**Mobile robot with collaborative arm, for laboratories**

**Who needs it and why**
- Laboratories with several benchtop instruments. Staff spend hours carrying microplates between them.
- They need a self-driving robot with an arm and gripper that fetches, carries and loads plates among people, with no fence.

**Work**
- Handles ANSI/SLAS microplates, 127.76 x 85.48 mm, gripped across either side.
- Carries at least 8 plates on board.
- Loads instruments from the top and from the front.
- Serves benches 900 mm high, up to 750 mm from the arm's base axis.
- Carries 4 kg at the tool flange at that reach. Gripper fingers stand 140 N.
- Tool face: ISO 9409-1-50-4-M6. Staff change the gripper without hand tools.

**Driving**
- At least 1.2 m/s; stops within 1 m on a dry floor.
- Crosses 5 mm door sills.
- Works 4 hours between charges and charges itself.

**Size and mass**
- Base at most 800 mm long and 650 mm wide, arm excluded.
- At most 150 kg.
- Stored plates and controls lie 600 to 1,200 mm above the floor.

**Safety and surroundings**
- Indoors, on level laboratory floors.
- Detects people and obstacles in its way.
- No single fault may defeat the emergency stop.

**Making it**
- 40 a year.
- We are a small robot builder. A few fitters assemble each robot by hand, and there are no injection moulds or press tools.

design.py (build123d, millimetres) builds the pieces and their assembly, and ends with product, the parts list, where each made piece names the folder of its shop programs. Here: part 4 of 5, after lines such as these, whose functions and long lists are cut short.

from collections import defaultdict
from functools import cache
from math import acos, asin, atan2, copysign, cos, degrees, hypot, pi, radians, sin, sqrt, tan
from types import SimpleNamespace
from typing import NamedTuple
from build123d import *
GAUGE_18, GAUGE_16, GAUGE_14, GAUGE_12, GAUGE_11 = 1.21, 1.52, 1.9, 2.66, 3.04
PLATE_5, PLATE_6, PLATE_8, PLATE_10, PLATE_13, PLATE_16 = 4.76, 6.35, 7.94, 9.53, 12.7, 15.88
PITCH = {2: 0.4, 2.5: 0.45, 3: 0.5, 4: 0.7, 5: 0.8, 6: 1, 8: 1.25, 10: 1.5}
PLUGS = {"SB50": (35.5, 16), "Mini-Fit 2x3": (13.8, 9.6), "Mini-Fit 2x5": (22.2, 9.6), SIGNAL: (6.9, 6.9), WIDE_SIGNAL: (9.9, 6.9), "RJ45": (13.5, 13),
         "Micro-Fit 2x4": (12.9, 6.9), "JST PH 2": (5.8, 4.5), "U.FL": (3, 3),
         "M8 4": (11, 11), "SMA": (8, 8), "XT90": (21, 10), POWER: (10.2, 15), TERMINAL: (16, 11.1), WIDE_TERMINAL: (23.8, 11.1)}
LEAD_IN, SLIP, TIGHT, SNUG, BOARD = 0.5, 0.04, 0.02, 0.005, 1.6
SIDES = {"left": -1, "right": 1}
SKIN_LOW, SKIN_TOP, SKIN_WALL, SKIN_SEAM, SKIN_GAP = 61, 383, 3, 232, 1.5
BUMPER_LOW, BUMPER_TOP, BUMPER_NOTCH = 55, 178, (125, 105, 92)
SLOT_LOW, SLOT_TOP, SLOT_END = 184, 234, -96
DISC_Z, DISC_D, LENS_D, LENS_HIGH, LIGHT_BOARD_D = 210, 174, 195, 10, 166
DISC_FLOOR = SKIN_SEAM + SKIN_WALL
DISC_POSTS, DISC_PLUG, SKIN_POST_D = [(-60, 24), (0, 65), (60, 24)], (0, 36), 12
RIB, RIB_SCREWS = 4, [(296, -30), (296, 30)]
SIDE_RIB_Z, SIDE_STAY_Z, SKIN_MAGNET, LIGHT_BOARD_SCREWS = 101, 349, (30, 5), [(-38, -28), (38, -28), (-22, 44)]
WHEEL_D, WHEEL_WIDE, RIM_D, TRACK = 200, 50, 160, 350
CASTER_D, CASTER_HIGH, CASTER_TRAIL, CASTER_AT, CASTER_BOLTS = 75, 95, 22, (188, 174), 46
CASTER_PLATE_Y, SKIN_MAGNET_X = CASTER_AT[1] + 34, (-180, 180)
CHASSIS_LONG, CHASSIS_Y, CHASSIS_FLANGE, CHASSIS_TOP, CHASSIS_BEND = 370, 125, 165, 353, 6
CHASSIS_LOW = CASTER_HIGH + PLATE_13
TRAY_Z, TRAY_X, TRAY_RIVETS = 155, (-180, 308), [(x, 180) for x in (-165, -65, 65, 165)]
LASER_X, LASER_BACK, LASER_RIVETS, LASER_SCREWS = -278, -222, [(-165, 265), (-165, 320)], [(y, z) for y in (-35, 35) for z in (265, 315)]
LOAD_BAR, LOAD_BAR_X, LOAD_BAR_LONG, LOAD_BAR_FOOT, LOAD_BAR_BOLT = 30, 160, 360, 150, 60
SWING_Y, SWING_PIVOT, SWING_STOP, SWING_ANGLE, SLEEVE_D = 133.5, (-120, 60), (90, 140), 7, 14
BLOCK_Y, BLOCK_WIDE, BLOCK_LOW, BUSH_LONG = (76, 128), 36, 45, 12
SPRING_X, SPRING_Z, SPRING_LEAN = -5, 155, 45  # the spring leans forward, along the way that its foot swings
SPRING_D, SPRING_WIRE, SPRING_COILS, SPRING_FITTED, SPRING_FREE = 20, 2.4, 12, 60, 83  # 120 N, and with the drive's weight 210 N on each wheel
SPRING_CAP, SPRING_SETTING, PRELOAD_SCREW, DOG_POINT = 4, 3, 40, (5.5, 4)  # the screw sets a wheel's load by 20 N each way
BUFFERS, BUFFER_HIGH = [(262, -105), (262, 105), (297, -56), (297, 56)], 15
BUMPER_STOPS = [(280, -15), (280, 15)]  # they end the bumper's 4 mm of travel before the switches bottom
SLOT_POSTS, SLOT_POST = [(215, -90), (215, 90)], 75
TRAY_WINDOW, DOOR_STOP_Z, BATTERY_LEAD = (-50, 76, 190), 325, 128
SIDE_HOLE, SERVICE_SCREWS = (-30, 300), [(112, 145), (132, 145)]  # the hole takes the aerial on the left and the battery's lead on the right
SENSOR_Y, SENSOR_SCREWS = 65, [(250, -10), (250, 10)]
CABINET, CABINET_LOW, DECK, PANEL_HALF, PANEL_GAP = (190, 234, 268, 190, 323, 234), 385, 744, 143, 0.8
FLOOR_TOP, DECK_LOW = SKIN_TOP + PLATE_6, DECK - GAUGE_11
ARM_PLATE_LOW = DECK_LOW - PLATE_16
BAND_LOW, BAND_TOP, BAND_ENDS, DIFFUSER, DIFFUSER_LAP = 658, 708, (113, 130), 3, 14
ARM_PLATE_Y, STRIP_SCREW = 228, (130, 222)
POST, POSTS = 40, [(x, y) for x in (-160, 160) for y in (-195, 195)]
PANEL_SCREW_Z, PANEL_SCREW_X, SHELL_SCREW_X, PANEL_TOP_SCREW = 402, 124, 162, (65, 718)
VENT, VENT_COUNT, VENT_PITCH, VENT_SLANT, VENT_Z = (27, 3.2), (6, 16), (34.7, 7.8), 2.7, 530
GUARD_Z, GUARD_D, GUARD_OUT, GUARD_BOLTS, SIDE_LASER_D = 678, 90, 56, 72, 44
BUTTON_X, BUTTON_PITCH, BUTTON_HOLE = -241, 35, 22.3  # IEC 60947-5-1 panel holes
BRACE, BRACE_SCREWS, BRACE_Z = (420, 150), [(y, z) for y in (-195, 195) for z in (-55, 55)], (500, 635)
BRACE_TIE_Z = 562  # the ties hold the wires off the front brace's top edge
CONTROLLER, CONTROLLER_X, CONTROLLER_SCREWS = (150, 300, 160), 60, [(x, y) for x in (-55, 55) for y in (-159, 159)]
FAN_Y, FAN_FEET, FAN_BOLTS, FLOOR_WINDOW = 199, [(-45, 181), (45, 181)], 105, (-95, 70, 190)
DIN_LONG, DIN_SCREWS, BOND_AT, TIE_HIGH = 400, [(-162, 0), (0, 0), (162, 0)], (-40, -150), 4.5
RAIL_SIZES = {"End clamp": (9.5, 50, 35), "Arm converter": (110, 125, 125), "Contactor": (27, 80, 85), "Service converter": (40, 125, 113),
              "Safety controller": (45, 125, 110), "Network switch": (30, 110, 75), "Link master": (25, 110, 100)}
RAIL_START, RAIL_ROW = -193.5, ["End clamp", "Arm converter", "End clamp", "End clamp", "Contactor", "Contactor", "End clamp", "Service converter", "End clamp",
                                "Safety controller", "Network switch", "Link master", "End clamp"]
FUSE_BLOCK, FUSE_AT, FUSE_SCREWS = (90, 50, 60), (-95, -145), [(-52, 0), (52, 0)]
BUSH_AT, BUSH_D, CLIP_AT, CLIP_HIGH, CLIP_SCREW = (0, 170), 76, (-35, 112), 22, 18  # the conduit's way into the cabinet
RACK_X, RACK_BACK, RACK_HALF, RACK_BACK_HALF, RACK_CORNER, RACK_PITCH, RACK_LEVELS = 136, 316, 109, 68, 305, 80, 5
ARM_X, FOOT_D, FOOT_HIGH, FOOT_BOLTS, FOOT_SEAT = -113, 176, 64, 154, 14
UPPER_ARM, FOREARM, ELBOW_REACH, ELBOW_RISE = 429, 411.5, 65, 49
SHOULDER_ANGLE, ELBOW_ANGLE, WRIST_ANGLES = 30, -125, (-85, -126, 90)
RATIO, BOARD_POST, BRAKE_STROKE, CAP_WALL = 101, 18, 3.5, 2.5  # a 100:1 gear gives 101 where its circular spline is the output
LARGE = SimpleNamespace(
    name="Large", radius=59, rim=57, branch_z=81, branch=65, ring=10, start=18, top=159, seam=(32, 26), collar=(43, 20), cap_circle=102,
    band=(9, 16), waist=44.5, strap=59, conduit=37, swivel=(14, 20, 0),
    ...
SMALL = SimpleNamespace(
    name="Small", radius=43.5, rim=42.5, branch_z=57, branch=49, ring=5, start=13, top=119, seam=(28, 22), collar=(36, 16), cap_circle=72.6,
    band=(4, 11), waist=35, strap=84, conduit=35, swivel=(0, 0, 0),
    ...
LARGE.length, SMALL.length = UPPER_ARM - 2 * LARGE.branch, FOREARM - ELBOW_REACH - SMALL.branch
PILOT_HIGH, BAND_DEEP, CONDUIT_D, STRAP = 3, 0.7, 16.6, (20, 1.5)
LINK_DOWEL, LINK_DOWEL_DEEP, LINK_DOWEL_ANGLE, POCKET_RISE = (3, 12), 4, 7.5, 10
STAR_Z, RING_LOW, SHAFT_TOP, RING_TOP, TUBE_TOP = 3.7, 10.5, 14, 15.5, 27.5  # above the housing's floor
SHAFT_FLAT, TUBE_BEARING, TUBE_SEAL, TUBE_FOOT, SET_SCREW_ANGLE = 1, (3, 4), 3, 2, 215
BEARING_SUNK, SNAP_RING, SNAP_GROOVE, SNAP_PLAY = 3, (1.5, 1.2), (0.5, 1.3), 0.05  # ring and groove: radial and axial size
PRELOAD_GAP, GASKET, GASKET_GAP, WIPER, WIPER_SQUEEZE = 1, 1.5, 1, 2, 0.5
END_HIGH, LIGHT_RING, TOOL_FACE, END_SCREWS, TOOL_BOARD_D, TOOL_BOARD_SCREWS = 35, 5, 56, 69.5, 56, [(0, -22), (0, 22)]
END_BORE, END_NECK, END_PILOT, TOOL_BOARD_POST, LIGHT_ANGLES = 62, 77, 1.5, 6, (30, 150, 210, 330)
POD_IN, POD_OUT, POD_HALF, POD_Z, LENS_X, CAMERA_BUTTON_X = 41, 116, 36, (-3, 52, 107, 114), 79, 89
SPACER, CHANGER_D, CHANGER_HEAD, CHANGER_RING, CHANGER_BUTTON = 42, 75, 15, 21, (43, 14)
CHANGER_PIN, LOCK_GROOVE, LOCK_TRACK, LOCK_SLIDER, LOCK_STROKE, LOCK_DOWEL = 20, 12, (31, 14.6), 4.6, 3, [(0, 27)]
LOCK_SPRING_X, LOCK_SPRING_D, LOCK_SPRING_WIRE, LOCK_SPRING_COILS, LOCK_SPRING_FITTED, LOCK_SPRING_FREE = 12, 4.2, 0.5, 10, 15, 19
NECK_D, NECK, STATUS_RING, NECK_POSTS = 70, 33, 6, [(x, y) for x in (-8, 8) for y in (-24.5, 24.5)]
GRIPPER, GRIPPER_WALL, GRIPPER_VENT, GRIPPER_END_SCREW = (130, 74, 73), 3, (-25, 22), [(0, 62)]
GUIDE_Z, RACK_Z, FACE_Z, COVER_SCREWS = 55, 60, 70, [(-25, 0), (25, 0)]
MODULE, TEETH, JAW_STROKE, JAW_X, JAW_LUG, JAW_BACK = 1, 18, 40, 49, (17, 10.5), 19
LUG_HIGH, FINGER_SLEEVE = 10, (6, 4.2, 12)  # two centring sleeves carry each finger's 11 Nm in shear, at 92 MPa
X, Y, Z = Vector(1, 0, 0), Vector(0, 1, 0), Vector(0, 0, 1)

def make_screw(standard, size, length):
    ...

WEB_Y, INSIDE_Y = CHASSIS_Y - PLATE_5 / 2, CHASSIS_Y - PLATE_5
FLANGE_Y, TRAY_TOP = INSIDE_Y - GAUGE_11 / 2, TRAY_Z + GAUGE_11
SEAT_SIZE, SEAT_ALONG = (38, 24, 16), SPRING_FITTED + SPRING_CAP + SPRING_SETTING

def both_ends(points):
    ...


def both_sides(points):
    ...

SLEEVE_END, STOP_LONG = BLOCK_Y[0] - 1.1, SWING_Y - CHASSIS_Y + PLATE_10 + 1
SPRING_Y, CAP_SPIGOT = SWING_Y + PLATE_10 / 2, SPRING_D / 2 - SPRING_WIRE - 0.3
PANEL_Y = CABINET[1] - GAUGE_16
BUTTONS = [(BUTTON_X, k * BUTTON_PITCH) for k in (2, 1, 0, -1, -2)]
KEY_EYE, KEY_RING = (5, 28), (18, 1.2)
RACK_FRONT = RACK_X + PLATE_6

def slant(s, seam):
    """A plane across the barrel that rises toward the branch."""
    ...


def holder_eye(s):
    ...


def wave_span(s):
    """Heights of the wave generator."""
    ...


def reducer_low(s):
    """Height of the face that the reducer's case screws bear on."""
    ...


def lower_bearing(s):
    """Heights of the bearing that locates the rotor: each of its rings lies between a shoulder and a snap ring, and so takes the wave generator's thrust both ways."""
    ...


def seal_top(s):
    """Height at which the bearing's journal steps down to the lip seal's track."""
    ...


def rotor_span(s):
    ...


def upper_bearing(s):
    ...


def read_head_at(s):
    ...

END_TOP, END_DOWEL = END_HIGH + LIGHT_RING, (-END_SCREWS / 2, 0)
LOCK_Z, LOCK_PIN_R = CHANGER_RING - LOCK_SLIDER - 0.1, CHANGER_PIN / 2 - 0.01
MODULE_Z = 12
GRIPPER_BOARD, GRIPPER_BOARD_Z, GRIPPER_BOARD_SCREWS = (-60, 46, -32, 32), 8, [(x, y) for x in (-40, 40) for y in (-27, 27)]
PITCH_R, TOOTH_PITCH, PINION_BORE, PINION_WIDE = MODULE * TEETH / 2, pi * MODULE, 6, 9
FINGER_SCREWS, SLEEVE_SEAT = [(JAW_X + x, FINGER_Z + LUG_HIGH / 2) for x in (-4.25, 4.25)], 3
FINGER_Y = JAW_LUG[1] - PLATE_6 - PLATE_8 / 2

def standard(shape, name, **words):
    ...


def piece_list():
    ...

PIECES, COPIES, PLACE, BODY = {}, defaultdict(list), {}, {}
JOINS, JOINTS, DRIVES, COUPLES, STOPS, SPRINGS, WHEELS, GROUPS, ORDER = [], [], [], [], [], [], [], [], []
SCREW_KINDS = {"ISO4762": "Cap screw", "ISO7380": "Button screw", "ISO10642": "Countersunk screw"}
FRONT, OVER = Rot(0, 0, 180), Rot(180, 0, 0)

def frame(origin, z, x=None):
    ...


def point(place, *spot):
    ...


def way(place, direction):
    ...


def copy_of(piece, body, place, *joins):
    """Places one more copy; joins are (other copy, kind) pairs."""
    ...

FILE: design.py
def put(steps, names, side=None, travel=40):
    steps.append({"put": names, **({"from": side, "travel": travel} if side else {})})


def fit(steps, piece, body, place, side=None, travel=40, *joins):
    name = copy_of(piece, body, place, *joins)
    put(steps, [name], side, travel)
    return name


def group(name):
    GROUPS.append({"group": name, "steps": []})
    return GROUPS[-1]["steps"]


def pattern_of(host, pattern):
    return PIECES[host.rpartition("-")[0]][0].holes[pattern]


def fill(steps, piece, host, pattern, travel, lift=0, join=None, only=slice(None), turn=Location()):
    """Puts a copy into each hole of a pattern, its z pointing out of the hole."""
    names, by_side = [], defaultdict(list)
    for hole in pattern_of(host, pattern)[only]:
        place = PLACE[host] * frame(hole.at + hole.way * (hole.counter[1] - lift), -hole.way)
        names.append(copy_of(piece, BODY[host], place * turn, *[(host, join)] * bool(join)))
        by_side[tuple(round(v, 6) for v in way(place, Z))].append(names[-1])
    for side, some in by_side.items():
        put(steps, some, side, travel)
    return names


def screw(kind, size, length):
    name = f"{SCREW_KINDS[kind]} M{size}x{length}"
    if name not in PIECES:
        PIECES[name] = standard(make_screw(kind, size, length), f"{kind} M{size}x{length}")
    return name


def fasten(steps, host, pattern, size, length, kind="ISO4762", **words):
    # Every screw and stud has a locking patch on its thread, which the standard's name leaves out
    return fill(steps, screw(kind, size, length), host, pattern, length + 12, **words)


def clinch(steps, host, size):
    fill(steps, f"Clinch nut M{size}", host, "nuts", 5, join="press")
    return host


def fit_with_nuts(steps, piece, place, side, travel=40):
    """Its M4 nuts are pressed in on the bench first."""
    name = f"{piece.lower()} {len(COPIES[piece]) + 1}"
    bench = group(name)
    host = clinch(bench, fit(bench, piece, "vehicle", place), 4)
    put(steps, [f"@{name}"], side, travel)
    return host


def lay_in(piece, body, place):
    # A rubber strip is pushed on by hand, a band stretched over the tube
    ORDER.append({"put": [copy_of(piece, body, place)], "in_place": "opened"})


def hinge(name, on_body, moves, place, **words):
    JOINTS.append({"name": name, "type": "hinge", "on": on_body, "moves": moves, "at": place.position, "axis": way(place, Z), **words})


def slide(name, on_body, moves, place, direction, travel):
    JOINTS.append({"name": name, "type": "slide", "on": on_body, "moves": moves, "at": place.position, "axis": way(place, direction), "range": [0, travel]})

# Cable tie mounts: the copy, the spot on it, the way out of its face, and the way that the cable runs
VEHICLE_TIES = {f"{name} {cable}": row for name, side in SIDES.items() for cable, row in {
    "bumper": ("Caster plate-1", (-150, side * 36, CHASSIS_LOW), Z, X),
    "sonar": ("Battery tray-1", (200, side * 50, TRAY_Z), -Z, -X)}.items()} | {
    "between motors": ("Battery tray-1", (10, 0, TRAY_Z), -Z, -X),
    "low laser": ("Caster plate-1", (-185, 82, CASTER_HIGH), -Z, X),
    "battery": ("Chassis side-2", (110, CHASSIS_Y, SIDE_HOLE[1]), Y, -X),
    "service": ("Chassis side-1", (30, -148, CHASSIS_TOP), Z, -X)}
CABINET_TIES = {name: ("Brace-1", (POSTS[0][0] - POST / 2, y, BRACE_TIE_Z), X, along) for name, y, along in (
    ("left laser", -110, -Z), ("right laser", 110, -Z), ("buttons", 0, Z), ("on and off", -35, Z))} | {
    "service supply": ("Arm controller-1", (0, -45, FLOOR_TOP + CONTROLLER[2]), Z, Y)}
TIES = {}


def stick_ties(table):
    for name, (host, spot, out, along) in table.items():
        TIES[name] = fit(ORDER, "Tie mount", "vehicle", frame(spot, out, along), out, 12, (host, "glue"))


def build_drive(side, name):
    """One sprung wheel; side is -1 on the left."""
    out, swing, wheel = Y * side, f"{name} swing arm", f"{name} wheel"
    axle = lambda y, x=0, z=WHEEL_D / 2: frame((x, side * y, z), out, X)
    leaning = lambda y, along=0: Pos(SPRING_X, side * y, SPRING_Z) * Rot(0, -SPRING_LEAN, 0) * Pos(0, 0, along)
    steps, up = group(f"{name} spring seat"), way(leaning(SPRING_Y), Z)
    seat = fit(steps, "Spring seat", "vehicle", leaning(CHASSIS_Y, SEAT_ALONG) * Rot(0, 0, 90 - 90 * side))
    fit(steps, "Preload screw", "vehicle", leaning(SPRING_Y, SPRING_FITTED + SPRING_CAP), up)
    fill(steps, "Nut M8", seat, "preload", 25)
    put(ORDER, [f"@{name} spring seat"], out)
    fill(ORDER, screw("ISO4762", 5, 16), seat, "screws", 25, PLATE_5)
    fit(ORDER, "Spring cap", "vehicle", leaning(SPRING_Y, SPRING_FITTED), -up, 10)
    spring = fit(ORDER, "Wheel spring", "vehicle", leaning(SPRING_Y), -up, 10)
    fit(ORDER, "Pivot sleeve", swing, axle(SWING_Y, *SWING_PIVOT) * OVER, out, 60)
    steps = group(swing)
    arm = fit(steps, "Swing arm", swing, frame((0, side * SPRING_Y + PLATE_10 / 2, WHEEL_D / 2), -Y, X))
    motor, output = copy_of("Wheel motor", swing, axle(SWING_Y)), copy_of("Wheel motor output", wheel, axle(SWING_Y))
    put(steps, [motor, output], -out)
    fill(steps, screw("ISO4762", 5, 16), motor, "flange", 25, PLATE_10)
    stop = fit(steps, "Stop sleeve", "vehicle", axle(CHASSIS_Y, *SWING_STOP), -out, 15)
    ORDER.append({"put": [f"@{swing}"], "path": [up * -15, out * 150]})
    fit(ORDER, screw("ISO4762", 8, 80), swing, axle(SWING_Y + PLATE_10, *SWING_PIVOT), out, 85)
    fit(ORDER, "Pivot washer", swing, axle(SLEEVE_END, *SWING_PIVOT) * OVER, -out, 15)
    fit(ORDER, "Pivot nut", swing, axle(SLEEVE_END - 2, *SWING_PIVOT) * OVER, -out, 15)
    fit(ORDER, screw("ISO7380", 8, 35), "vehicle", axle(CHASSIS_Y + STOP_LONG, *SWING_STOP), out, 45)
    fit(ORDER, "Pivot nut", "vehicle", axle(INSIDE_Y, *SWING_STOP) * OVER, -out, 15)
    steps, rim = group(wheel), axle((TRACK - WHEEL_WIDE) / 2)
    hub = fit(steps, "Wheel hub", wheel, rim)
    WHEELS.append([wheel, fit(steps, "Tyre", wheel, rim, out, 60, (hub, "press"))])
    put(ORDER, [f"@{wheel}"], out)
    fasten(ORDER, hub, "bolts", 5, 16)
    hinge(swing, "vehicle", swing, frame((SWING_PIVOT[0], side * sum(BLOCK_Y) / 2, SWING_PIVOT[1]), Y), range=[-SWING_ANGLE, SWING_ANGLE])  # it drops where the floor falls away
    hinge(wheel, swing, wheel, frame((0, side * TRACK / 2, WHEEL_D / 2), -Y))
    STOPS.extend({"joint": swing, "at": end, "between": [arm, stop]} for end in (-SWING_ANGLE, SWING_ANGLE))
    SPRINGS.append({"copy": spring, "from": [swing, PLACE[spring].position], "to": ["vehicle", point(PLACE[spring], 0, 0, SPRING_FITTED)]})
    DRIVES.append({"joint": wheel, "by": [motor, output], "rated": 15, "peak": 40, "speed": 775, "brake": True})


def build_front_plate():
    steps, (x, z) = group("front plate"), SWING_PIVOT
    plate = fit(steps, "Caster plate", "vehicle", FRONT * Pos(0, 0, CASTER_HIGH))
    for name, side in SIDES.items():
        inside = group(f"{name} pivot block")
        block = fit(inside, "Pivot block", "vehicle", Pos(x, 0, z) * Rot(0, 0, 90 - 90 * side))
        for y, out in zip(BLOCK_Y, (-Y * side, Y * side)):
            fit(inside, "Pivot bush", "vehicle", frame((x, side * y, z), out), out, 15, (block, "press"))
        put(steps, [f"@{name} pivot block"], -Z)
    fasten(steps, plate, "blocks", 6, 25, "ISO10642")
    put(ORDER, ["@front plate"], -Z)


def build_vehicle():
    tray = clinch(ORDER, fit(ORDER, "Battery tray", "vehicle", Location()), 5)
    lay_in("Tray edge trim", "vehicle", Pos(0, 0, TRAY_Z))
    walls = [fit(ORDER, "Chassis side", "vehicle", turn, way(turn, Y)) for turn in (FRONT, Location())]
    bracket = fit(ORDER, "Laser bracket", "vehicle", Location(), -X, 60)
    for host in (tray, bracket):
        fill(ORDER, "Rivet", host, "rivets", 15, PLATE_5)
    for wall in walls:
        fill(ORDER, "Skin post", wall, "posts", -10, -PLATE_5, turn=OVER)
        ORDER[-1].update({"from": way(PLACE[wall], Y), "travel": 10})
        fasten(ORDER, wall, "posts", 4, 12)
    build_front_plate()
    fit(ORDER, "Caster plate", "vehicle", Pos(0, 0, CASTER_HIGH), -Z)
    for wall, (name, side) in zip(walls, SIDES.items()):
        fasten(ORDER, wall, "feet", 6, 16)
        build_drive(side, name)
    for end, turn in (("front", FRONT), ("rear", Location())):
        for side, y in (("left", -CASTER_AT[1]), ("right", CASTER_AT[1])):
            swivel, wheel, place = f"{end} {side} swivel", f"{end} {side} caster", Pos(0, y, CASTER_HIGH) * turn * Pos(CASTER_AT[0], 0, 0)
            axle = frame(point(place, -CASTER_TRAIL, 0, CASTER_D / 2 - CASTER_HIGH), -Y)
            unit = [copy_of("Caster top", "vehicle", place), copy_of("Caster fork", swivel, place), copy_of("Caster wheel", wheel, axle)]
            put(ORDER, unit, -Z)
            fasten(ORDER, unit[0], "bolts", 6, 12, "ISO7380")
            hinge(swivel, "vehicle", swivel, place * Pos(0, 0, -13))
            hinge(wheel, swivel, wheel, axle)
            WHEELS.append([wheel, unit[2]])
    stick_ties(VEHICLE_TIES)
    hole = lambda y: frame((SIDE_HOLE[0], y, SIDE_HOLE[1]), Y * y, X)
    lay_in("Side grommet", "vehicle", hole(CHASSIS_Y))
    fit(ORDER, "Aerial", "vehicle", hole(-CHASSIS_Y), -Y, 20)
    fit(ORDER, "Button nut", "vehicle", hole(-INSIDE_Y) * OVER, Y, 15)
    for piece in ("Low laser", "Charging contacts"):
        fasten(ORDER, fit(ORDER, piece, "vehicle", FRONT * Pos(0, 0, CASTER_HIGH), -Z), "feet", 4, 10)
    for piece, turn in (("Bumper switch", FRONT), ("Sonar", Location())):
        for y in (-SENSOR_Y, SENSOR_Y):
            fasten(ORDER, fit(ORDER, piece, "vehicle", Pos(0, y, CHASSIS_LOW) * turn, way(turn, X), 80), "feet", 4, 10)
    for piece, spots in (("Bumper buffer", BUFFERS), ("Bumper stop", BUMPER_STOPS), ("Slot post", SLOT_POSTS)):
        put(ORDER, [copy_of(piece, "vehicle", FRONT * Pos(*p, CHASSIS_LOW)) for p in spots], Z, 10)
    fasten(ORDER, fit(ORDER, "Slot floor", "vehicle", FRONT * Pos(0, 0, CHASSIS_LOW + SLOT_POST), -X, 140), "screws", 4, 8, "ISO7380")
    fit(ORDER, "Safety laser", "vehicle", Pos(LASER_X, 0, 0), -X, 130)
    fasten(ORDER, bracket, "laser", 5, 10)
    fasten(ORDER, fit(ORDER, "Core unit", "vehicle", Pos(0, 0, TRAY_TOP), Z, 200), "feet", 5, 10)
    fasten(ORDER, fit(ORDER, "Service socket", "vehicle", Pos(0, 0, CHASSIS_TOP), Z), "feet", 4, 10)
    bars = [fit(ORDER, "Load bar", "vehicle", Pos(x, 0, CHASSIS_TOP + LOAD_BAR / 2), Z) for x in (-LOAD_BAR_X, LOAD_BAR_X)]
    for wall in walls:
        fasten(ORDER, wall, "bars", 8, 20)
    return fasten(ORDER, bars[1], "end", 5, 10)[0]


def close_vehicle(hatch_screw):
    for skin, turn, ribs in (("Bumper", FRONT, [("Bumper rib", CHASSIS_LOW + BUFFER_HIGH), ("Bumper ledge", BUMPER_TOP - RIB)]),
                             ("Nose skin", FRONT, [("Top rib", SKIN_TOP - RIB), ("Slot roof", SLOT_TOP)]),
                             ("Rear strip", Location(), [("Top rib", SKIN_TOP - RIB)]),
                             ("Battery door", Location(), [("Door rib", CASTER_HIGH - RIB), ("Door stop", DOOR_STOP_Z)])):
        steps = group(skin.lower())
        shell = fit(steps, skin, "vehicle", turn)
        carrier, *_ = [fit(steps, piece, "vehicle", turn * Pos(0, 0, z), way(turn, -X), 130, (shell, "glue")) for piece, z in ribs]
        if ribs[0][0] == "Top rib":
            fill(steps, "Insert", carrier, "inserts", 10, join="press")
        put(ORDER, [f"@{skin.lower()}"], way(turn, X), 250)
        if skin == "Rear strip":  # the battery goes in as it is changed, through its door
            fasten(ORDER, fit(ORDER, "Battery", "vehicle", Pos(0, 0, TRAY_TOP), X, 350), "feet", 5, 10)
        if skin == "Bumper":
            fill(ORDER, screw("ISO4762", 4, 10), carrier, "screws", 90)
        if skin == "Battery door":
            fill(ORDER, "Thumb screw", carrier, "screws", 15)
    fasten(ORDER, "Floor plate-1", "skins", 3, 10)
    for skin, side in (("Left side skin", -1), ("Right side skin", 1)):
        out, place = Y * side, frame((0, side * DISC_FLOOR, DISC_Z), Y * side, X * -side)
        steps, turn = group(skin.lower()), Rot(0, 0, 90 - 90 * side)
        shell = fit(steps, skin, "vehicle", Location())
        low, _ = [fit(steps, piece, "vehicle", turn * Pos(0, 0, z), -out, 30, (shell, "glue")) for piece, z in (("Side rib", SIDE_RIB_Z), ("Side stay", SIDE_STAY_Z))]
        for x, plate in zip(SKIN_MAGNET_X, ("Caster plate-1", "Caster plate-2")):
            fit(steps, "Skin magnet", "vehicle", Pos(x, side * CASTER_PLATE_Y, SIDE_RIB_Z) * turn, -out, 10, (low, "glue"), (plate, "magnet"))
        board = fit(steps, "Light board", "vehicle", place, out)
        fasten(steps, board, "screws", 3, 8, "ISO7380")
        put(steps, [copy_of("Nut M3", "vehicle", place * Pos(*p, -SKIN_WALL) * OVER) for p in LIGHT_BOARD_SCREWS], -out, 10)
        fit(steps, "Lens ring", "vehicle", place, out, 30, (shell, "glue"))
        put(ORDER, [f"@{skin.lower()}"], out, 80)
        screws = fasten(ORDER, shell, "posts", 4, 12)[::-side]
        steps = group(f"{skin.split()[0].lower()} disc cover")
        magnets = fill(steps, "Magnet", fit(steps, "Disc cover", "vehicle", place), "magnet", 10, -3, "glue")
        JOINS.extend([magnet, head, "magnet"] for magnet, head in zip(magnets, screws))
        put(ORDER, [f"@{GROUPS[-1]['group']}"], out)
    steps = group("hatch")
    JOINS.append([fill(steps, "Magnet", fit(steps, "Hatch", "vehicle", Location()), "magnet", 10, -3, "glue")[0], hatch_screw, "magnet"])
    put(ORDER, ["@hatch"], -Y, 70)


BRACE_X = POSTS[2][0] - POST / 2


def build_cabinet():
    steps = group("frame")
    floor = fit(steps, "Floor plate", "vehicle", Pos(0, 0, SKIN_TOP))
    put(steps, [copy_of("Post", "vehicle", Pos(*p, FLOOR_TOP)) for p in POSTS], Z)
    fasten(steps, floor, "posts", 8, 25, "ISO10642")
    put(ORDER, ["@frame"], Z)
    fasten(ORDER, floor, "bars", 8, 20)
    lay_in("Floor edge trim", "vehicle", PLACE[floor])
    for turn in (Location(), FRONT):
        fasten(ORDER, fit_with_nuts(ORDER, "Floor rail", turn * Pos(0, -PANEL_Y, FLOOR_TOP), way(turn, -Y)), "feet", 4, 8)
    steps = group("fan")
    bracket = fit(steps, "Fan bracket", "vehicle", Pos(0, 0, FLOOR_TOP))
    fit(steps, "Fan", "vehicle", frame((0, FAN_Y, VENT_Z), Y, X), Y)
    fasten(steps, bracket, "fan", 4, 10)
    put(ORDER, ["@fan"], Z)
    fasten(ORDER, bracket, "feet", 4, 8)
    fasten(ORDER, fit(ORDER, "Arm controller", "vehicle", Pos(CONTROLLER_X, 0, FLOOR_TOP), Z, 340), "feet", 5, 10)
    fasten(ORDER, fit(ORDER, "Fuse block", "vehicle", Pos(*FUSE_AT, FLOOR_TOP), Z), "feet", 4, 10)
    for x, z in zip((-BRACE_X - POST, BRACE_X), BRACE_Z):
        place = frame((x, 0, z), -X, -Y)
        for level in (-55, 55):
            put(ORDER, [copy_of("Slot nut", "vehicle", place * Pos(*p)) for p in BRACE_SCREWS if p[1] == level], Z, 300)
        brace = fit_with_nuts(ORDER, "Brace", place, -X, 20)
        fasten(ORDER, brace, "screws", 6, 12)
    place *= Pos(0, 0, GAUGE_11)
    rail = fit(ORDER, "DIN rail", "vehicle", place, -X)
    fasten(ORDER, rail, "screws", 4, 8, "ISO7380")
    y = RAIL_START
    for piece in RAIL_ROW:
        wide = RAIL_SIZES[piece][0]
        way_in = (Y, DIN_LONG / 2 - y + 2, (rail, "clamp")) if piece == "End clamp" else (-X, 20, (rail, "snap"))
        fit(ORDER, piece, "vehicle", Pos(0, y + wide / 2, 0) * place, *way_in)
        y += wide
    stick_ties(CABINET_TIES)
    steps = group("arm plate")
    plate = fit(steps, "Arm plate", "vehicle", Pos(0, 0, ARM_PLATE_LOW))
    fill(steps, "Dowel", plate, "dowels", 15, -5, "press")
    for turn in (Location(), FRONT):
        for x, _ in both_ends([PANEL_TOP_SCREW]):
            fasten(steps, fit_with_nuts(steps, "Panel angle", turn * Pos(x, PANEL_Y, ARM_PLATE_LOW) * OVER, -Z), "feet", 4, 12)
    fasten(steps, fit(steps, "Conduit clip", "vehicle", Pos(*CLIP_AT, ARM_PLATE_LOW) * OVER, -Z), "foot", 4, 12)
    fasten(steps, fit(steps, "Large cable bridge", "vehicle", Pos(ARM_X, 0, ARM_PLATE_LOW) * OVER, -Z), "screws", 3, 10, "ISO7380")
    fit(steps, "Bonding screw", "vehicle", Pos(*BOND_AT, ARM_PLATE_LOW - 1) * OVER, -Z, 20)
    put(ORDER, ["@arm plate"], Z)
    fasten(ORDER, plate, "posts", 8, 35, "ISO10642")
    steps = group("deck")
    deck = clinch(steps, fit(steps, "Deck", "vehicle", Pos(0, 0, DECK_LOW)), 4)
    fit(steps, "Button plate", "vehicle", Pos(BUTTON_X, 0, DECK), Z, 10, (deck, "glue"))
    fit(steps, "Landmark", "vehicle", Pos(RACK_X - 22, 0, DECK), Z, 10, (deck, "glue"))
    fit(steps, "Stop collar", "vehicle", Pos(*BUTTONS[2], DECK + 1), Z, 10)
    for piece, spot in zip(("Red button", "Green button", "Stop button", "Yellow button", "Key switch"), BUTTONS):
        fit(steps, piece, "vehicle", Pos(*spot, DECK + 1), Z, 55)
        fit(steps, "Button nut", "vehicle", Pos(*spot, DECK_LOW - 5) * Rot(0, 0, 30), -Z, 45)
    eye = Pos(*BUTTONS[-1], DECK + 1 + KEY_EYE[1]) * Rot(27, 0, 0) * Pos(0, 0, (KEY_RING[1] - KEY_EYE[0] - KEY_RING[0]) / 2 + 0.15) * Rot(90, 0, 0)
    steps.append({"put": [copy_of("Key ring", "vehicle", eye, ("Key switch-1", "linked"))], "in_place": "opened"})
    fit(steps, "Conduit bush", "vehicle", Pos(*BUSH_AT, DECK), Z, 40, (deck, "glue"))
    put(ORDER, ["@deck"], Z, 60)
    fasten(ORDER, deck, "screws", 4, 12, "ISO10642")


def close_cabinet():
    for end, turn in (("front", FRONT), ("rear", Location())):
        steps, out = group(f"{end} shell"), way(turn, X)
        shell = fit(steps, "End shell", "vehicle", turn)
        fit(steps, "Shell ledge", "vehicle", turn * Pos(0, 0, FLOOR_TOP), -out, 30, (shell, "weld"))
        tape = fit(steps, "Diffuser tape", "vehicle", turn * Pos(0, 0, BAND_LOW - DIFFUSER_LAP / 2), Z, 30, (shell, "glue"))
        diffuser = fit(steps, "Diffuser", "vehicle", turn, Z, 30, (tape, "glue"))
        fit(steps, "LED strip", "vehicle", turn, Z, 90, (diffuser, "glue"))
        tape = fit(steps, "Diffuser tape", "vehicle", turn * Pos(0, 0, BAND_TOP + DIFFUSER_LAP / 2), Z, 30, (diffuser, "glue"))
        inside = group(f"{end} top strip")
        strip = fit(inside, "Top strip", "vehicle", turn, None, 0, (tape, "glue"))
        for flip in (Location(), OVER):
            fit(inside, "Strip tab", "vehicle", turn * Pos(0, 0, ARM_PLATE_LOW - GAUGE_14 / 2) * flip, Z, 25, (strip, "weld"))
        put(steps, [f"@{end} top strip"], Z, 30)
        put(ORDER, [f"@{end} shell"], out, 230)
        fasten(ORDER, shell, "screws", 4, 8, "ISO7380")
        for x, y in both_sides([STRIP_SCREW]):
            head = copy_of(screw("ISO4762", 4, 10), "vehicle", turn * Pos(x, y, ARM_PLATE_LOW - GAUGE_14) * OVER)
            ORDER.append({"put": [head], "path": [Z * -15, out * -40, Z * -25, way(turn, Y) * copysign(50, y)]})
    for name, side in SIDES.items():
        steps, out, place = group(f"{name} panel"), Y * side, frame((0, side * PANEL_Y, 0), Y * side, X * -side)
        panel = fit(steps, "Side panel", "vehicle", place)
        fit(steps, "Side laser", "vehicle", place * Pos(0, GUARD_Z, 0), -out, 55)
        fasten(steps, fit(steps, "Laser guard", "vehicle", place * Pos(0, GUARD_Z, GAUGE_16), out, 55), "screws", 3, 14)
        put(ORDER, [f"@{name} panel"], out, 60)
        fasten(ORDER, panel, "screws", 4, 8, "ISO7380")


def build_rack():
    steps = group("rack")
    walls = [fit(steps, "Rack front wall", "vehicle", frame((RACK_FRONT, 0, DECK), -X, -Y))]
    for level in range(RACK_LEVELS):
        shelf, z = group(f"shelf {level + 1}"), DECK + level * RACK_PITCH
        plate = fit(shelf, "Rack shelf" if level else "Rack foot plate", "vehicle", Pos(0, 0, z))
        fill(shelf, "Pin", plate, "pins", 10, join="press")
        if level:
            put(shelf, [copy_of("Rack cleat", "vehicle", Pos(RACK_FRONT + 1, y, z - GAUGE_11), (plate, "glue")) for y in (-80, 80)], -Z, 10)
        put(steps, [f"@shelf {level + 1}"], X)
    walls.append(fit(steps, "Rack back wall", "vehicle", frame((RACK_BACK, 0, DECK), X, Y), X))
    for wall in walls:
        fasten(steps, wall, "screws", 3, 14, "ISO7380")
    put(ORDER, ["@rack"], Z)
    for length, feet in ((16, slice(2)), (12, slice(2, None))):
        fasten(ORDER, "Rack foot plate-1", "feet", 4, length, "ISO10642", only=feet)


def build_rotor(name, s, case_body, out_body, place):
    """All that is pressed on or into the shaft goes on at the bench, with the shaft's other end on the anvil. Gives the shaft."""
    steps, rotor_body, up = group(f"{name} rotor set"), f"{name} rotor", way(place, Z)
    part = lambda piece, body, z=0, *joins: copy_of(f"{s.name} {piece}", body, place * Pos(0, 0, z), *joins)
    bearing = lambda z: [part("bearing outer ring", case_body, z), part("bearing inner ring", rotor_body, z, (shaft, "press"))]
    shaft, (low, high), pilot = part("rotor shaft", rotor_body), lower_bearing(s), s.floor + SHAFT_TOP - TUBE_BEARING[1]
    put(steps, [shaft])
    put(steps, bearing(low), -up)
    put(steps, [part("shaft snap ring", rotor_body, low - SNAP_RING[1], (shaft, "snap"))], -up)
    put(steps, [part("tube bearing outer ring", rotor_body, pilot, (shaft, "press")), part("tube bearing inner ring", out_body, pilot)], up, 10)
    put(steps, [part("tube seal", rotor_body, wave_span(s)[0], (shaft, "press"))], -up, 10)
    inside, shield = group(f"{name} shield"), part("shield", case_body)
    put(inside, [shield])
    put(inside, [part("lip seal", case_body, seal_top(s) - s.seal[1] - 0.2, (shield, "press"))], up, 20)
    put(steps, [f"@{name} shield"], -up)
    put(steps, [part("bore snap ring", case_body, high, (shield, "snap"))], up, 60)
    put(steps, [part("rotor", rotor_body, rotor_span(s)[0], (shaft, "glue"))], up, 50)
    put(steps, bearing(upper_bearing(s)), up)  # its outer ring slides in the housing, against the wave washer
    put(steps, [part("wave generator", rotor_body, wave_span(s)[0], (shaft, "press"))], -up, 15)
    return shaft


def build_joint(name, s, case_body, out_body, place, out_place):
    """One joint as a module, filled from its output end. Gives its steps and its housing."""
    steps, down = group(f"{name} module"), way(place, -Z)
    housing = fit(steps, f"{s.name} housing", case_body, place)
    fit(steps, f"{s.name} stator", case_body, place * Pos(0, 0, s.shield_top + 1), down, 65, (housing, "glue"))
    fit(steps, f"{s.name} wave washer", case_body, place * Pos(0, 0, upper_bearing(s) + s.bearing[2]), down, 70)
    shaft = build_rotor(name, s, case_body, out_body, place)
    put(steps, [f"@{name} rotor set"], down, s.floor + 5)
    reducer = [copy_of(f"{s.name} flexspline", case_body, place), copy_of(f"{s.name} circular spline", out_body, out_place)]
    put(steps, reducer, down)
    fasten(steps, reducer[0], "case", s.screw, s.case_screw)
    inside = group(f"{name} hub")
    hub = fit(inside, f"{s.name} output hub", out_body, out_place)
    fit(inside, f"{s.name} wire tube", out_body, out_place * Pos(0, 0, TUBE_FOOT), -down, 20, (hub, "press"))
    put(steps, [f"@{name} hub"], down, s.floor + TUBE_TOP)
    fasten(steps, hub, "output", s.screw, s.output_screw, "ISO10642")
    if out_body != "vehicle":  # the first joint's bus is held under the arm plate, for a longer twist
        fit(steps, f"{s.name} cable bush", out_body, out_place, down, 15, (hub, "press"))
    build_head(steps, name, s, housing, shaft, out_body)
    return steps, housing


def fit_code_ring(steps, piece, body, place, side, seat):
    """Its set screw bears on a seat of this diameter."""
    ring = fit(steps, piece, body, place, side, 20)
    fill(steps, "Set screw", ring, "set_screw", 5, seat / 2 + 3 - pattern_of(ring, "set_screw")[0].at.X)


def build_head(steps, name, s, housing, shaft, out_body):
    """Brake, encoders and board; all come off again with a key and pliers."""
    place, body, rotor_body = PLACE[housing] * Pos(0, 0, s.floor), BODY[housing], f"{name} rotor"
    up, z, stack = way(place, Z), STAR_Z - GAUGE_18, []
    for piece, high in (("friction washer", GAUGE_18), ("brake star", GAUGE_12), ("friction washer", GAUGE_18), ("brake spring", s.disc_gap)):
        stack.append(fit(steps, f"{s.name} {piece}", f"{name} star" if piece == "brake star" else rotor_body, place * Pos(0, 0, z), up, 30))
        z += high
    hinge(f"{name} brake slip", rotor_body, f"{name} star", place * Pos(0, 0, STAR_Z + GAUGE_12 / 2), holds_by=[stack[2], stack[1]])
    fit(steps, f"{s.name} circlip", rotor_body, place * Pos(0, 0, z), up, 30, (shaft, "snap"))
    brake = [copy_of("Brake solenoid", body, place * Pos(0, s.star + 4, 0)), copy_of("Brake pin", f"{name} brake", place * Pos(0, s.star + 4, 0))]
    put(steps, brake, up, 60)
    fasten(steps, brake[0], "feet", 2, 5)
    slide(f"{name} brake", body, f"{name} brake", PLACE[brake[0]] * Pos(0, 8, 5), -Y, BRAKE_STROKE)
    STOPS.extend({"joint": f"{name} brake", "at": at, "between": brake} for at in (0, BRAKE_STROKE))
    DRIVES.append({"joint": f"{name} brake", "by": brake, "rated": 2, "peak": 5, "speed": 200})
    fit_code_ring(steps, f"{s.name} motor code ring", rotor_body, place * Pos(0, 0, RING_TOP) * Rot(0, 0, SET_SCREW_ANGLE) * OVER, up, s.neck)
    fill(steps, "Board post", housing, "board", 60)
    fill(steps, f"{s.name} cap post", housing, "cap", 60)
    inside = group(f"{name} board")
    board = fit(inside, f"{s.name} drive board", body, place * Pos(0, 0, BOARD_POST))
    for z, side in ((-2, -up), (BOARD, up)):
        fit(inside, "Encoder read head", body, PLACE[board] * Pos(*read_head_at(s), z), side, 10, (board, "solder"))
    put(steps, [f"@{name} board"], up, 60)
    fill(steps, f"{s.name} bridge post", board, "screws", 40, only=slice(2))
    fasten(steps, board, "screws", 3, 6, only=slice(2, None))
    fit_code_ring(steps, f"{s.name} output code ring", out_body, PLACE[board] * Pos(0, 0, BOARD + 2.5) * Rot(0, 0, SET_SCREW_ANGLE), up, s.tube[0])
    fasten(steps, fit(steps, f"{s.name} cable bridge", body, PLACE[board] * Pos(0, 0, BOARD + s.bridge), up), "screws", 3, 8, "ISO7380")


def close_joint(housing):
    size, place, body = housing.split()[0], PLACE[housing], BODY[housing]
    s, up, name = {"Large": LARGE, "Small": SMALL}[size], way(place, Z), f"{size.lower()} cap {housing[-1]}"
    fit(ORDER, f"{size} cap gasket", body, place * slant(s, s.seam).location, up, 80, (housing, "glue"))
    steps = group(name)
    collar = fit(steps, f"{size} collar", body, place)
    cap = fit(steps, f"{size} cap", body, place, up, 70, (collar, "glue"))
    put(ORDER, [f"@{name}"], up, 80)
    fasten(ORDER, cap, "screws", 3, 10, "ISO7380")


def arm_frames():
    """Each joint's housing and flange: z along the axis toward the cap; x toward the branch, and along the link that the flange is screwed to."""
    lean = lambda angle: Z.rotate(Axis.Y, angle)
    upper, fore, down = lean(SHOULDER_ANGLE), lean(SHOULDER_ANGLE + ELBOW_ANGLE), lean(SHOULDER_ANGLE + ELBOW_ANGLE + WRIST_ANGLES[0])
    tool = Y.rotate(Axis((0, 0, 0), -down), WRIST_ANGLES[1])
    j1 = Vector(ARM_X, 0, DECK + FOOT_HIGH)
    j2 = j1 + Z * LARGE.branch_z + Y * LARGE.branch
    j3 = j2 + upper * UPPER_ARM
    j4 = j3 + fore * FOREARM + Y * (SMALL.branch_z - ELBOW_RISE)
    j5 = j4 + Y * SMALL.branch + down * SMALL.branch_z
    j6 = j5 + down * SMALL.branch + tool * SMALL.branch_z
    rows = [(j1, Z, Y, X), (j2, Y, upper, Z), (j3, Y, -upper, fore), (j4, -Y, -fore, -down), (j5, -down, -Y, -tool), (j6, -tool, -down, (-down).rotate(Axis((0, 0, 0), tool), WRIST_ANGLES[2]))]
    return [(frame(at, z, branch), frame(at, z, link)) for at, z, branch, link in rows]


# (size, body of the housing, body of the flange, travel each way, angle as drawn about the axis toward the cap)
ARM_JOINTS = [(LARGE, "shoulder", "vehicle", 270, 0), (LARGE, "upper arm", "shoulder", 180, SHOULDER_ANGLE), (LARGE, "upper arm", "forearm", 155, ELBOW_ANGLE),
              (SMALL, "forearm", "wrist 1", 180, -WRIST_ANGLES[0]), (SMALL, "wrist 1", "wrist 2", 180, WRIST_ANGLES[1]), (SMALL, "wrist 2", "tool", 270, -WRIST_ANGLES[2])]


def build_link(s, body, start, far_steps, far_name):
    """A tube between two spigots; start is the frame of its near face."""
    along, middle = way(start, Z), start * Pos(0, 0, s.length / 2)
    for steps, place in ((ORDER, start), (far_steps, start * Pos(0, 0, s.length) * OVER)):
        fasten(steps, fit(steps, f"{s.name} spigot", body, place, way(place, Z)), "link", s.screw, 25 if s is LARGE else 20)
    tube = fit(ORDER, f"{s.name} arm tube", body, middle, along)
    put(ORDER, [f"@{far_name}"], along)
    for pattern, z in (("near", s.band[0]), ("far", s.length - s.band[1])):
        screws = fasten(ORDER, tube, pattern, 3, 10, "ISO10642")
        if s is SMALL and pattern == "near":  # these come along the tube, past the upper arm
            for step in ORDER[-len(screws):]:
                step["path"] = [Vector(step.pop("from")) * step.pop("travel") / 2, along * 150]
        lay_in(f"{s.name} screw band", body, start * Pos(0, 0, z))


def clock(steps, host, pattern):
    fill(steps, "Link dowel", host, pattern, 10, -LINK_DOWEL_DEEP, "press")

def build_arm():
    foot = fit(ORDER, "Foot", "vehicle", Pos(ARM_X, 0, DECK), Z)
    fill(ORDER, "Foot washer", foot, "bolts", 55)
    fill(ORDER, "Foot bolt", foot, "bolts", 50, 2)
    frames = arm_frames()
    modules, housings = zip(*[build_joint(f"J{k + 1}", *row[:3], *frames[k]) for k, row in enumerate(ARM_JOINTS)])
    for steps, host in ((ORDER, foot), *zip(modules, housings)):
        clock(steps, host, "link_dowel")
    for k, ((place, out_place), (s, case_body, out_body, travel, angle)) in enumerate(zip(frames, ARM_JOINTS)):
        name, up, number = f"J{k + 1}", way(place, Z), housings[k][-1]
        if k < 2:
            steps, carried, side = ORDER, f"{name} module", up
        elif k in (2, 5):
            carried, side = ("elbow", "wrist end")[k == 5], -up
            steps = group(carried)
            link = fit(steps, ("Elbow", "End housing")[k == 5], out_body, out_place * OVER)
            for pattern in ("joint_dowel", "link_dowel"):
                clock(steps, link, pattern)
        else:
            steps, carried, side = modules[k + 1], f"J{k + 2} module", -up
        if k == 2:
            build_link(LARGE, case_body, frames[1][0] * frame((LARGE.branch, 0, LARGE.branch_z), X, Z), modules[k], f"{name} module")
        if k == 3:
            build_link(SMALL, case_body, PLACE["Elbow-1"] * frame((ELBOW_REACH, 0, ELBOW_RISE), X, Z), modules[k], f"{name} module")
        flange = fit(steps, f"{s.name} flange", out_body, out_place, up, 15)
        fasten(steps, flange, "link", s.screw, s.link_screw, "ISO10642")
        put(ORDER, [f"@{carried}"], side, 20)
        fasten(ORDER, flange, "hub", 3, s.hub_screw, "ISO10642", lift=-WIPER)
        lay_in(f"{s.name} seal ring", out_body, out_place * Pos(0, 0, s.ring))
        hinge(name, *((out_body, case_body) if k < 2 else (case_body, out_body)), place * Pos(0, 0, reducer_low(s) + 8), range=[-travel - angle, travel - angle])
        hinge(f"{name} rotor", case_body, f"{name} rotor", place * Pos(0, 0, s.shield_top))
        COUPLES.append({"follows": f"{name} rotor", "drive": name, "ratio": -RATIO if k < 2 else RATIO, "unit": True,
                        "between": [f"{s.name} wave generator-{number}", f"{s.name} circular spline-{number}"]})
        DRIVES.append({"joint": name, "by": [f"{s.name} stator-{number}", f"{s.name} rotor-{number}"], "rated": s.rated, "peak": s.peak, "speed": s.speed, "brake": True})
    for s, turn in ((LARGE, -90), (SMALL, 90)):
        tube = f"{s.name} arm tube-1"
        for flip in (OVER, Location()):
            place = PLACE[tube] * Rot(0, 0, turn) * flip * Pos(0, 0, s.strap)
            steps = group(f"{s.name.lower()} holder {len(COPIES[f'{s.name} strap']) + 1}")
            holder = fit(steps, f"{s.name} conduit holder", BODY[tube], place)
            fill(steps, "Insert", holder, "inserts", 10, join="press")
            put(ORDER, [f"@{GROUPS[-1]['group']}"], way(place, X), 20)
            ORDER.append({"put": [copy_of(f"{s.name} strap", BODY[tube], place, (tube, "tie"), (holder, "tie"))], "in_place": "threaded"})
    fit(ORDER, "Lead clip", "wrist 2", PLACE[housings[5]], way(PLACE[housings[5]], Y), 20, (housings[5], "glue"))
    return housings


def close_holders():
    for s in (LARGE, SMALL):
        for k in (1, 2):
            holder = f"{s.name} conduit holder-{k}"
            eye = PLACE[holder] * holder_eye(s)
            fasten(ORDER, fit(ORDER, "Holder lid", BODY[holder], eye, way(eye, X), 15), "screws", 3, 8, "ISO7380")
    fit(ORDER, "Conduit end", BODY[holder], eye * Pos(0, 0, STRAP[0] / 2), way(eye, Z), 15, (holder, "glue"))


def build_tool():
    end = PLACE["End housing-1"]
    out, side = way(end, Z), way(end, X)
    fill(ORDER, "Free button", "End housing-1", "button", 20)
    fill(ORDER, "Port plug", "End housing-1", "port", 20)
    steps = group("camera")
    plate = fit(steps, "Camera plate", "tool", end)
    fit(steps, "Camera", "tool", end, side)
    fasten(steps, plate, "camera", 3, 12, "ISO10642")
    put(ORDER, ["@camera"], side)
    fasten(ORDER, plate, "feet", 4, 14)
    fill(ORDER, "Camera grommet", plate, "wire", 25, join="press")
    fit(ORDER, "Light ring", "tool", end * Pos(0, 0, END_HIGH), out, 80, ("End housing-1", "glue"))
    steps = group("tool flange")
    flange = fit(steps, "Tool flange", "tool", end * Pos(0, 0, END_TOP))
    fill(steps, "Tool board post", flange, "board", 12)
    fasten(steps, fit(steps, "Tool board", "tool", PLACE[flange] * Pos(0, 0, -END_PILOT - TOOL_BOARD_POST) * OVER, -out), "screws", 3, 6)
    fill(steps, "Dowel", flange, "dowel", 12, -6, "press")
    put(ORDER, ["@tool flange"], out, 90)
    fasten(ORDER, flange, "screws", 3, 12)
    steps = group("rear hood")
    hood = fit(steps, "Rear hood", "tool", end)
    fill(steps, "Camera button", hood, "button", 15)
    fit(steps, "Camera button nut", "tool", end * Pos(CAMERA_BUTTON_X, 0, POD_Z[0] + 3), out, 55)
    put(ORDER, ["@rear hood"], side, 20)
    fasten(ORDER, hood, "screws", 3, 10, "ISO7380")
    hood = fit(ORDER, "Front hood", "tool", end, out, 70)
    fasten(ORDER, hood, "screws", 3, 10, "ISO7380")
    fill(ORDER, "Insert", hood, "inserts", 10, join="press")
    bezel = fit(ORDER, "Bezel", "tool", end * Pos(0, 0, POD_Z[2]), out)
    fasten(ORDER, bezel, "screws", 3, 10, "ISO7380")
    fit(ORDER, "Camera diffuser", "tool", end * Pos(LENS_X, 0, POD_Z[3] - 2), out, 10, (bezel, "glue"))
    steps = group("spacer")
    fill(steps, "Dowel", fit(steps, "Tool spacer", "tool", end * Pos(0, 0, TOOL_FACE)), "head_dowel", 12, -6, "press")
    put(ORDER, ["@spacer"], out, 70)
    steps, face = group("changer head"), end * Pos(0, 0, TOOL_FACE + SPACER + CHANGER_HEAD) * Rot(0, 0, -90)
    head = fit(steps, "Changer head", "tool", face * Pos(0, 0, -CHANGER_HEAD))
    fit(steps, "Changer pin", "tool", face, -out, 50, (head, "press"))
    fill(steps, "Dowel", head, "dowel", 12, -6, "press")
    put(ORDER, ["@changer head"], out)
    fasten(ORDER, head, "bolts", 6, 60)
    sliders = build_gripper(face)
    ORDER.append({"put": ["@gripper"], "from": out, "travel": 40, "aside": {name: way(PLACE[name], -X) * LOCK_STROKE for name in sliders}})


def build_lock(steps, ring):
    """Each of the two springs lies between one slider's button and the other's hook. Gives the sliders."""
    out, turns = way(PLACE[ring], Z), {"upper lock": PLACE[ring], "lower lock": PLACE[ring] * FRONT}
    sliders = [fit(steps, "Lock slider", name, at * Pos(0, 0, LOCK_Z), out, 15) for name, at in turns.items()]
    for (name, at), other, slider in zip(turns.items(), reversed(turns), sliders):
        seat = at * frame((LOCK_SPRING_X, 0, LOCK_Z + LOCK_SLIDER / 2), X)
        spring = fit(steps, "Lock spring", other, seat, out, 15)
        slide(name, "tool", name, seat, -Z, LOCK_STROKE)
        STOPS.extend({"joint": name, "at": end, "between": [slider, met]} for end, met in ((0, "Changer pin-1"), (LOCK_STROKE, ring)))
        SPRINGS.append({"copy": spring, "from": [other, seat.position], "to": [name, point(seat, 0, 0, LOCK_SPRING_FITTED)]})
    return sliders


def build_gripper(ring_place):
    steps, out = group("gripper"), way(ring_place, Z)
    place = ring_place * Pos(0, 0, CHANGER_RING + NECK + STATUS_RING)
    ring = fit(steps, "Changer ring", "tool", ring_place)
    sliders = build_lock(steps, ring)
    neck = fit(steps, "Gripper neck", "tool", ring_place * Pos(0, 0, CHANGER_RING), out)
    fasten(steps, ring, "bolts", 5, 20)
    fit(steps, "Feed module", "tool", PLACE[neck] * frame((NECK_D / 2, 0, MODULE_Z), X, Z), way(place, X), 15)
    fit(steps, "Status ring", "tool", place * Pos(0, 0, -STATUS_RING), out)
    cover = fit(steps, "Gripper cover", "tool", place, out)
    fill(steps, "Insert", cover, "inserts", 75, join="press")
    fill(steps, "Light pipe", cover, "lights", 80, -GRIPPER_WALL, "glue")
    fill(steps, screw("ISO7380", 3, 8), cover, "screws", 80)
    fill(steps, "Gripper post", neck, "posts", 80)
    fasten(steps, fit(steps, "Gripper board", "tool", place * Pos(0, 0, GRIPPER_BOARD_Z), out, 75), "screws", 3, 6)
    inside = group("jaw drive")
    guide = fit(inside, "Jaw guide", "tool", place)
    motor = [copy_of("Grip motor", "tool", place * Pos(0, 0, GUIDE_Z)), copy_of("Grip motor shaft", "pinion", place * Pos(0, 0, GUIDE_Z))]
    put(inside, motor, -out)
    fasten(inside, guide, "motor", 3, 14)
    pinion = fit(inside, "Pinion", "pinion", place * Pos(0, 0, RACK_Z + 0.5), out, 15, (motor[1], "glue"))
    put(steps, ["@jaw drive"], out, 60)
    fasten(steps, guide, "posts", 4, 16)
    fasten(steps, cover, "ends", 3, 8, "ISO10642")
    jaws = {"upper jaw": place, "lower jaw": place * FRONT}
    racks = [fit(steps, "Jaw rack", jaw, at, out, 20) for jaw, at in jaws.items()]
    face = fit(steps, "Face plate", "tool", place * Pos(0, 0, FACE_Z), out, 20)
    fasten(steps, face, "screws", 3, 8, "ISO10642")
    hinge("grip", "tool", "pinion", place * Pos(0, 0, GUIDE_Z), range=[0, degrees(JAW_STROKE / PITCH_R)])
    DRIVES.append({"joint": "grip", "by": motor, "rated": 1.2, "peak": 2.5, "speed": 200, "brake": True})  # 140 N on each jaw at most; the brake is its self-locking worm
    for (jaw, at), rack in zip(jaws.items(), racks):
        inside, aside = group(f"{jaw} block"), way(at, -Y)
        fill(inside, "Finger sleeve", fit(inside, "Finger block", jaw, at), "sleeves", 15, -(FINGER_SLEEVE[2] + PLATE_6) / 2, "press")
        put(steps, [f"@{jaw} block"], aside, 10)
        inside = group(jaw.replace("jaw", "finger"))
        finger = fit(inside, jaw.replace("jaw", "finger").capitalize(), jaw, at)
        fill(inside, "Finger pin", finger, "pins", 10, join="glue")
        put(steps, [f"@{GROUPS[-1]['group']}"], aside, 10)
        put(steps, [copy_of(screw("ISO4762", 4, 22), jaw, at * frame((x, FINGER_Y - PLATE_8 / 2, z), -Y)) for x, z in FINGER_SCREWS], aside, 30)
        slide(jaw, "tool", jaw, at * Pos(JAW_X / 2, JAW_BACK - 5, FACE_Z - 5), -X, JAW_STROKE)
        STOPS.extend({"joint": jaw, "at": end, "between": [rack, face]} for end in (0, JAW_STROKE))
        COUPLES.append({"follows": jaw, "drive": "grip", "ratio": radians(PITCH_R), "between": [rack, pinion]})
    return sliders


def build_robot():
    PIECES.update(piece_list())
    hatch_screw = build_vehicle()
    build_cabinet()
    housings = build_arm()
    build_tool()
    close_holders()
    for housing in housings:
        close_joint(housing)
    build_rack()
    close_vehicle(hatch_screw)
    close_cabinet()


def arm_pose(*angles):
    return {f"J{k}": angle for k, angle in enumerate(angles, 1)}


def placed(piece):
    return [place * PIECES[piece][0] for place in COPIES[piece]]


def piece_words(name):
    """A piece's entry in the product, with its tapped holes as threads."""
    shape, words = PIECES[name]
    taps = [{"male": False, "d": h.d, "pitch": PITCH[h.d], "from": h.at, "to": h.at + h.way * h.depth} for holes in getattr(shape, "holes", {}).values() for h in holes if h.kind == "tap"]
    if "folder" in words:
        words["folder"] = name.lower().replace(" ", "_")
    return {key: value for key, value in {**words, "threads": words.get("threads", []) + taps}.items() if value}


def with_groups(steps):
    """The steps, each group standing just before the step that puts it."""
    known = {f"@{g['group']}": g for g in GROUPS}
    needs = lambda step: [g for name in step["put"] if name in known for inner in known[name]["steps"] for g in needs(inner)] + [known[name] for name in step["put"] if name in known]
    return [entry for step in steps for entry in (*needs(step), step)]


# ---------------------------------------------------------------- wiring
#
# Rail       Source                           Load
# 25.6 V     battery, 50 A fuse               core unit with its two wheel amplifiers (8 A, 20 A peak) and brake outputs; its switched output feeds the cabinet's fuse block
# 24 V       core unit, 2 A                   safety laser, low laser, two side lasers, two sonars, two bumper switches, two light boards
# 48 V       arm converter, 20 A (40 A fuse)  through both contactors and the arm controller's slow 15 A fuse to the drive boards: 720 W, 1440 W for 5 s.
#                                             Each wrist board passes it on through a 5 A fuse. The arm works while the wheels stand.
# 24 V       service converter, 10 A (10 A)   arm controller's logic, safety controller (and through it contactors and gripper), network switch, link master (LED bands), fan: 6.7 A in all
# 12, 3.3 V  on each drive and tool board     gate drivers, brake solenoid, camera; controller, bus and the two encoder read heads on the board
# Each joint's board drives its motor (plug 3) and releases its brake (plug 4); the bus comes in at plug 1 and goes on from plug 2, with two wires for each pole.
# The arm's bus is CAN FD at 1 and 5 Mbit/s on a twisted pair; every node has a crystal, and a round of all seven takes 0.7 ms.
# The camera's video and commands take a micro coaxial cable that is laid up with each length of the bus; every drive board passes it from plug 5 to plug 6.
# Bus and video are held on the axis at both ends of each wire tube, and twist between the holds: at most 1300 degrees a metre in AWG18 and 2700 in AWG24 flex wire.
# The green and the red button and the key work the core unit's main switch; the battery's plug, just inside its door, isolates everything.
# The stop button breaks both channels of the safety controller. That cuts the gripper's supply, stops wheels and arm under power by their two stop inputs each,
# and then drops both contactors, so that the brake pins fall in. The green button's second contact resets it once both mirror contacts have closed.
# The core unit's two stop channels each cut both wheel amplifiers and the wheel brakes' current 1.2 s after the stop signal.
# While the yellow button is held, the core unit lifts both wheel brakes from its standby supply, also after a stop or a fault, and the robot can be pushed.
# Free lengths from plug to hold to plug
LENGTHS = {
    "Battery": [182, 315], "Aerial": [90], "Service": [80, 225], "Charger": [240], "Safety laser": [39], "Low laser": [100, 255],
    "Left wheel": [135], "Left bumper": [120, 135], "Left sonar": [95, 204, 108], "Left light": [155, 112],
    "Right wheel": [135], "Right bumper": [120, 135], "Right sonar": [95, 204, 108], "Right light": [155, 112], "Cabinet supply": [305],
    "Arm supply": [210], "Contactor supply": [165], "Contactor link": [100], "Drive supply": [215], "Service supply": [190, 105], "Link supply": [200], "Switch supply": [170],
    "Safety supply": [100], "Gripper supply": [110], "Fan supply": [285], "Controller supply": [165], "Contactor coil": [250], "Second coil": [200], "Arm stop": [145],
    "Vehicle stop": [385], "Vehicle network": [425], "Controller network": [200], "Link network": [130], "Front band": [220], "Rear band": [220],
    "Left laser": [280, 275], "Right laser": [280, 275], "Buttons": [305, 165, 170], "On and off": [270, 205, 190, 165, 170], "Frame bond": [270],
    "J1 motor": [80], "J1 brake": [60], "J1 bus": [265, 270, 55], "J1 video": [265, 95],
    "J2 motor": [80], "J2 brake": [60], "J2 bus": [55, 60, 154, 55], "J2 video": [65, 95],
    "J3 motor": [80], "J3 brake": [60], "J3 bus": [55, 420, 125], "J3 video": [65, 60],
    "J4 motor": [77], "J4 brake": [50], "J4 bus": [50, 154, 445, 90], "J4 video": [100, 44],
    "J5 motor": [77], "J5 brake": [50], "J5 bus": [34, 110, 45, 90], "J5 video": [65, 38],
    "J6 motor": [77], "J6 brake": [50], "J6 bus": [34, 110, 45, 90], "J6 video": [65, 38],
    "Tool bus": [34, 125, 70], "Tool video": [65, 130], "Camera": [100], "Free button": [60], "Camera button": [130], "Gripper link": [100], "Grip motor": [80],
    "Gripper": [85, 1090, 123, 745, 168, 500, 330]}
BUS_AMPS, FUSED = (15, 14, 9, 5, 3, 1.5), "+48V_OUT>+48V"
VIDEO = "micro coax, torsion-rated"
READY_MADE = {"Cat6": 3.8, "coax": 1.4, VIDEO: 0.81}
SUPPLY, SENSOR, LINK = "+24V:red GND:black", "+24V:brown GND:blue DATA_P:white DATA_N:green", "+24V:brown GND:blue LINK:black"


def port(copy, name="leads"):
    kind, at, out, row = PIECES[copy.rpartition("-")[0]][0].sockets[name]
    place = PLACE[copy]
    return {"on": copy, "by": kind, "at": point(place, at), "out": way(place, out), "row": way(place, row), **({"keyed": "coded and labelled"} if kind in PLUGS else {"pitch": 10} if kind == "ferrule" else {})}


def header(board, number):
    return {"board": board, "ref": f"J{number}", "keyed": "labelled"}


def tie(name, radius=1.6, beside=0):
    place = PLACE[TIES[name]]
    return {"tie": TIES[name], "at": point(place, 0, beside, TIE_HIGH + radius), "along": way(place, X)}


def cores(nets, size, amps):
    return [(net, f"{size} {colour}", amps) for net, colour in (word.split(":") for word in nets.split())]


def cable(name, after, start, finish, wires, *via, cover=None):
    """One harness between two ends; via lists the holds and the points on its way. Wires take the pins in turn."""
    lengths, holds = iter(LENGTHS[name]), {}
    run = ["a", next(lengths)]
    for item in via:
        if isinstance(item, dict):
            holds[f"h{len(holds) + 1}"] = item
            run += [f"h{len(holds)}", next(lengths)]
        else:
            run.append(Vector(item))
    run.append("b")
    harness = {"name": name, "after": after, "ends": {"a": start, "b": finish}, "holds": holds, "runs": [{"via": run, "cover": cover} if cover else run]}
    if isinstance(wires, str):
        return harness | {"cables": [{"kind": wires, "d": READY_MADE[wires], "from": "a", "to": "b", "amps": 0.1}]}
    return harness | {"wires": [[net, f"a.{pin}", f"b.{pin}", size, amps] for pin, (net, size, amps) in enumerate(wires, 1)]}


def vehicle_harnesses():
    core, sensor = lambda name: port("Core unit-1", name), cores(SENSOR, "AWG26", 0.2)
    x, z = SIDE_HOLE
    yield cable("Battery", "Core unit-1", port("Battery-1", "power") | {"after": "Battery-1"}, core("battery") | {"fitted_in_place": True}, cores("BATTERY:red GND:black", "10 mm2 silicone", 45),
                (235, 165, 288), (180, 150, 298), tie("battery", 5.8), (5, 158, z), (x, CHASSIS_Y, z), (x, 40, 290), cover="braid")
    yield cable("Aerial", "Core unit-1", port("Aerial-1"), core("aerial"), "coax", (-42, -78, 292))
    yield cable("Service", "Service socket-1", port("Service socket-1"), core("service"), "Cat6", tie("service", 2), (-20, -125, 362), (-25, -75, 335), (-35, -45, 295))
    yield cable("Charger", "Core unit-1", port("Charging contacts-1"), core("charger"), cores("CHARGE:red GND:black", "4 mm2 silicone", 20), (-75, 0, 95), (-45, 0, 150), (-38, 0, 210))
    yield cable("Safety laser", "Core unit-1", port("Safety laser-1", "link"), core("laser"), sensor + cores("OSSD_1:grey OSSD_2:yellow", "AWG26", 0.1), cover="twisted")
    yield cable("Low laser", "Core unit-1", port("Low laser-1"), core("low laser"), sensor, (-222, 50, 83), tie("low laser"), (-148, 68, 82), (-122, 55, 84), (-85, 48, 105), (-62, 44, 190), cover="twisted")
    for k, (name, side) in enumerate(SIDES.items(), 1):
        title, post = name.capitalize(), {"tie": f"Skin post-{3 * k - 1}", "at": (0, side * 165, DISC_Z + DISC_POSTS[1][1] - SKIN_POST_D / 2 - 1.3), "along": Y * side}
        wheel = cores("U:red V:white W:black", "AWG18 silicone", 8) + cores("BRAKE_P:orange BRAKE_N:grey +5V:brown GND:blue ENC_A:yellow ENC_B:green", "AWG24 flex", 0.4)
        yield cable(f"{title} wheel", "Core unit-1", port(f"Wheel motor-{k}"), core(f"{name} wheel"), wheel, (-60, side * 66, 125), (-55, side * 70, 170), cover="braid")
        yield cable(f"{title} bumper", "Core unit-1", port(f"Bumper switch-{k}"), core(f"{name} bumper"), cores("+24V:brown BUMP:black", "AWG24", 0.05), tie(f"{name} bumper"), (-72, side * 36, 150), cover="twisted")
        yield cable(f"{title} sonar", "Core unit-1", port(f"Sonar-{k}"), core(f"{name} sonar"), sensor, tie(f"{name} sonar"), tie("between motors", beside=side * 1.4), (-40, side * 4, 160), cover="twisted")
        yield cable(f"{title} light", "Core unit-1", core(f"{name} light"), header(f"Light board-{k}", 1), cores(LINK, "AWG26", 0.15), (-30, side * 95, 242), post, cover="twisted")


def button_harness(name, start, buttons, *via):
    """From one plug to a tie under the deck, and on to each button; buttons gives the nets of each contact block."""
    trunk, *branches = LENGTHS[name]
    ends = {f"b{k}": port(f"{button}-1", block or "contacts") for k, (button, _, block) in enumerate((text.partition(".") for text in buttons), 1)}
    pins = [(net, f"{end}.{pin}") for end, nets in zip(ends, buttons.values()) for pin, net in enumerate(nets.split(), 1)]
    return {"name": name, "after": "@deck", "ends": {"a": start, **ends}, "holds": {"h1": tie(name.lower(), 3.2)},
            "wires": [[net, f"a.{pin}", to, "AWG24 white", 0.05] for pin, (net, to) in enumerate(pins, 1)],
            "runs": [{"via": ["a", trunk, *map(Vector, via), "h1"], "cover": "spiral"}, *[["h1", length, end] for end, length in zip(ends, branches)]]}
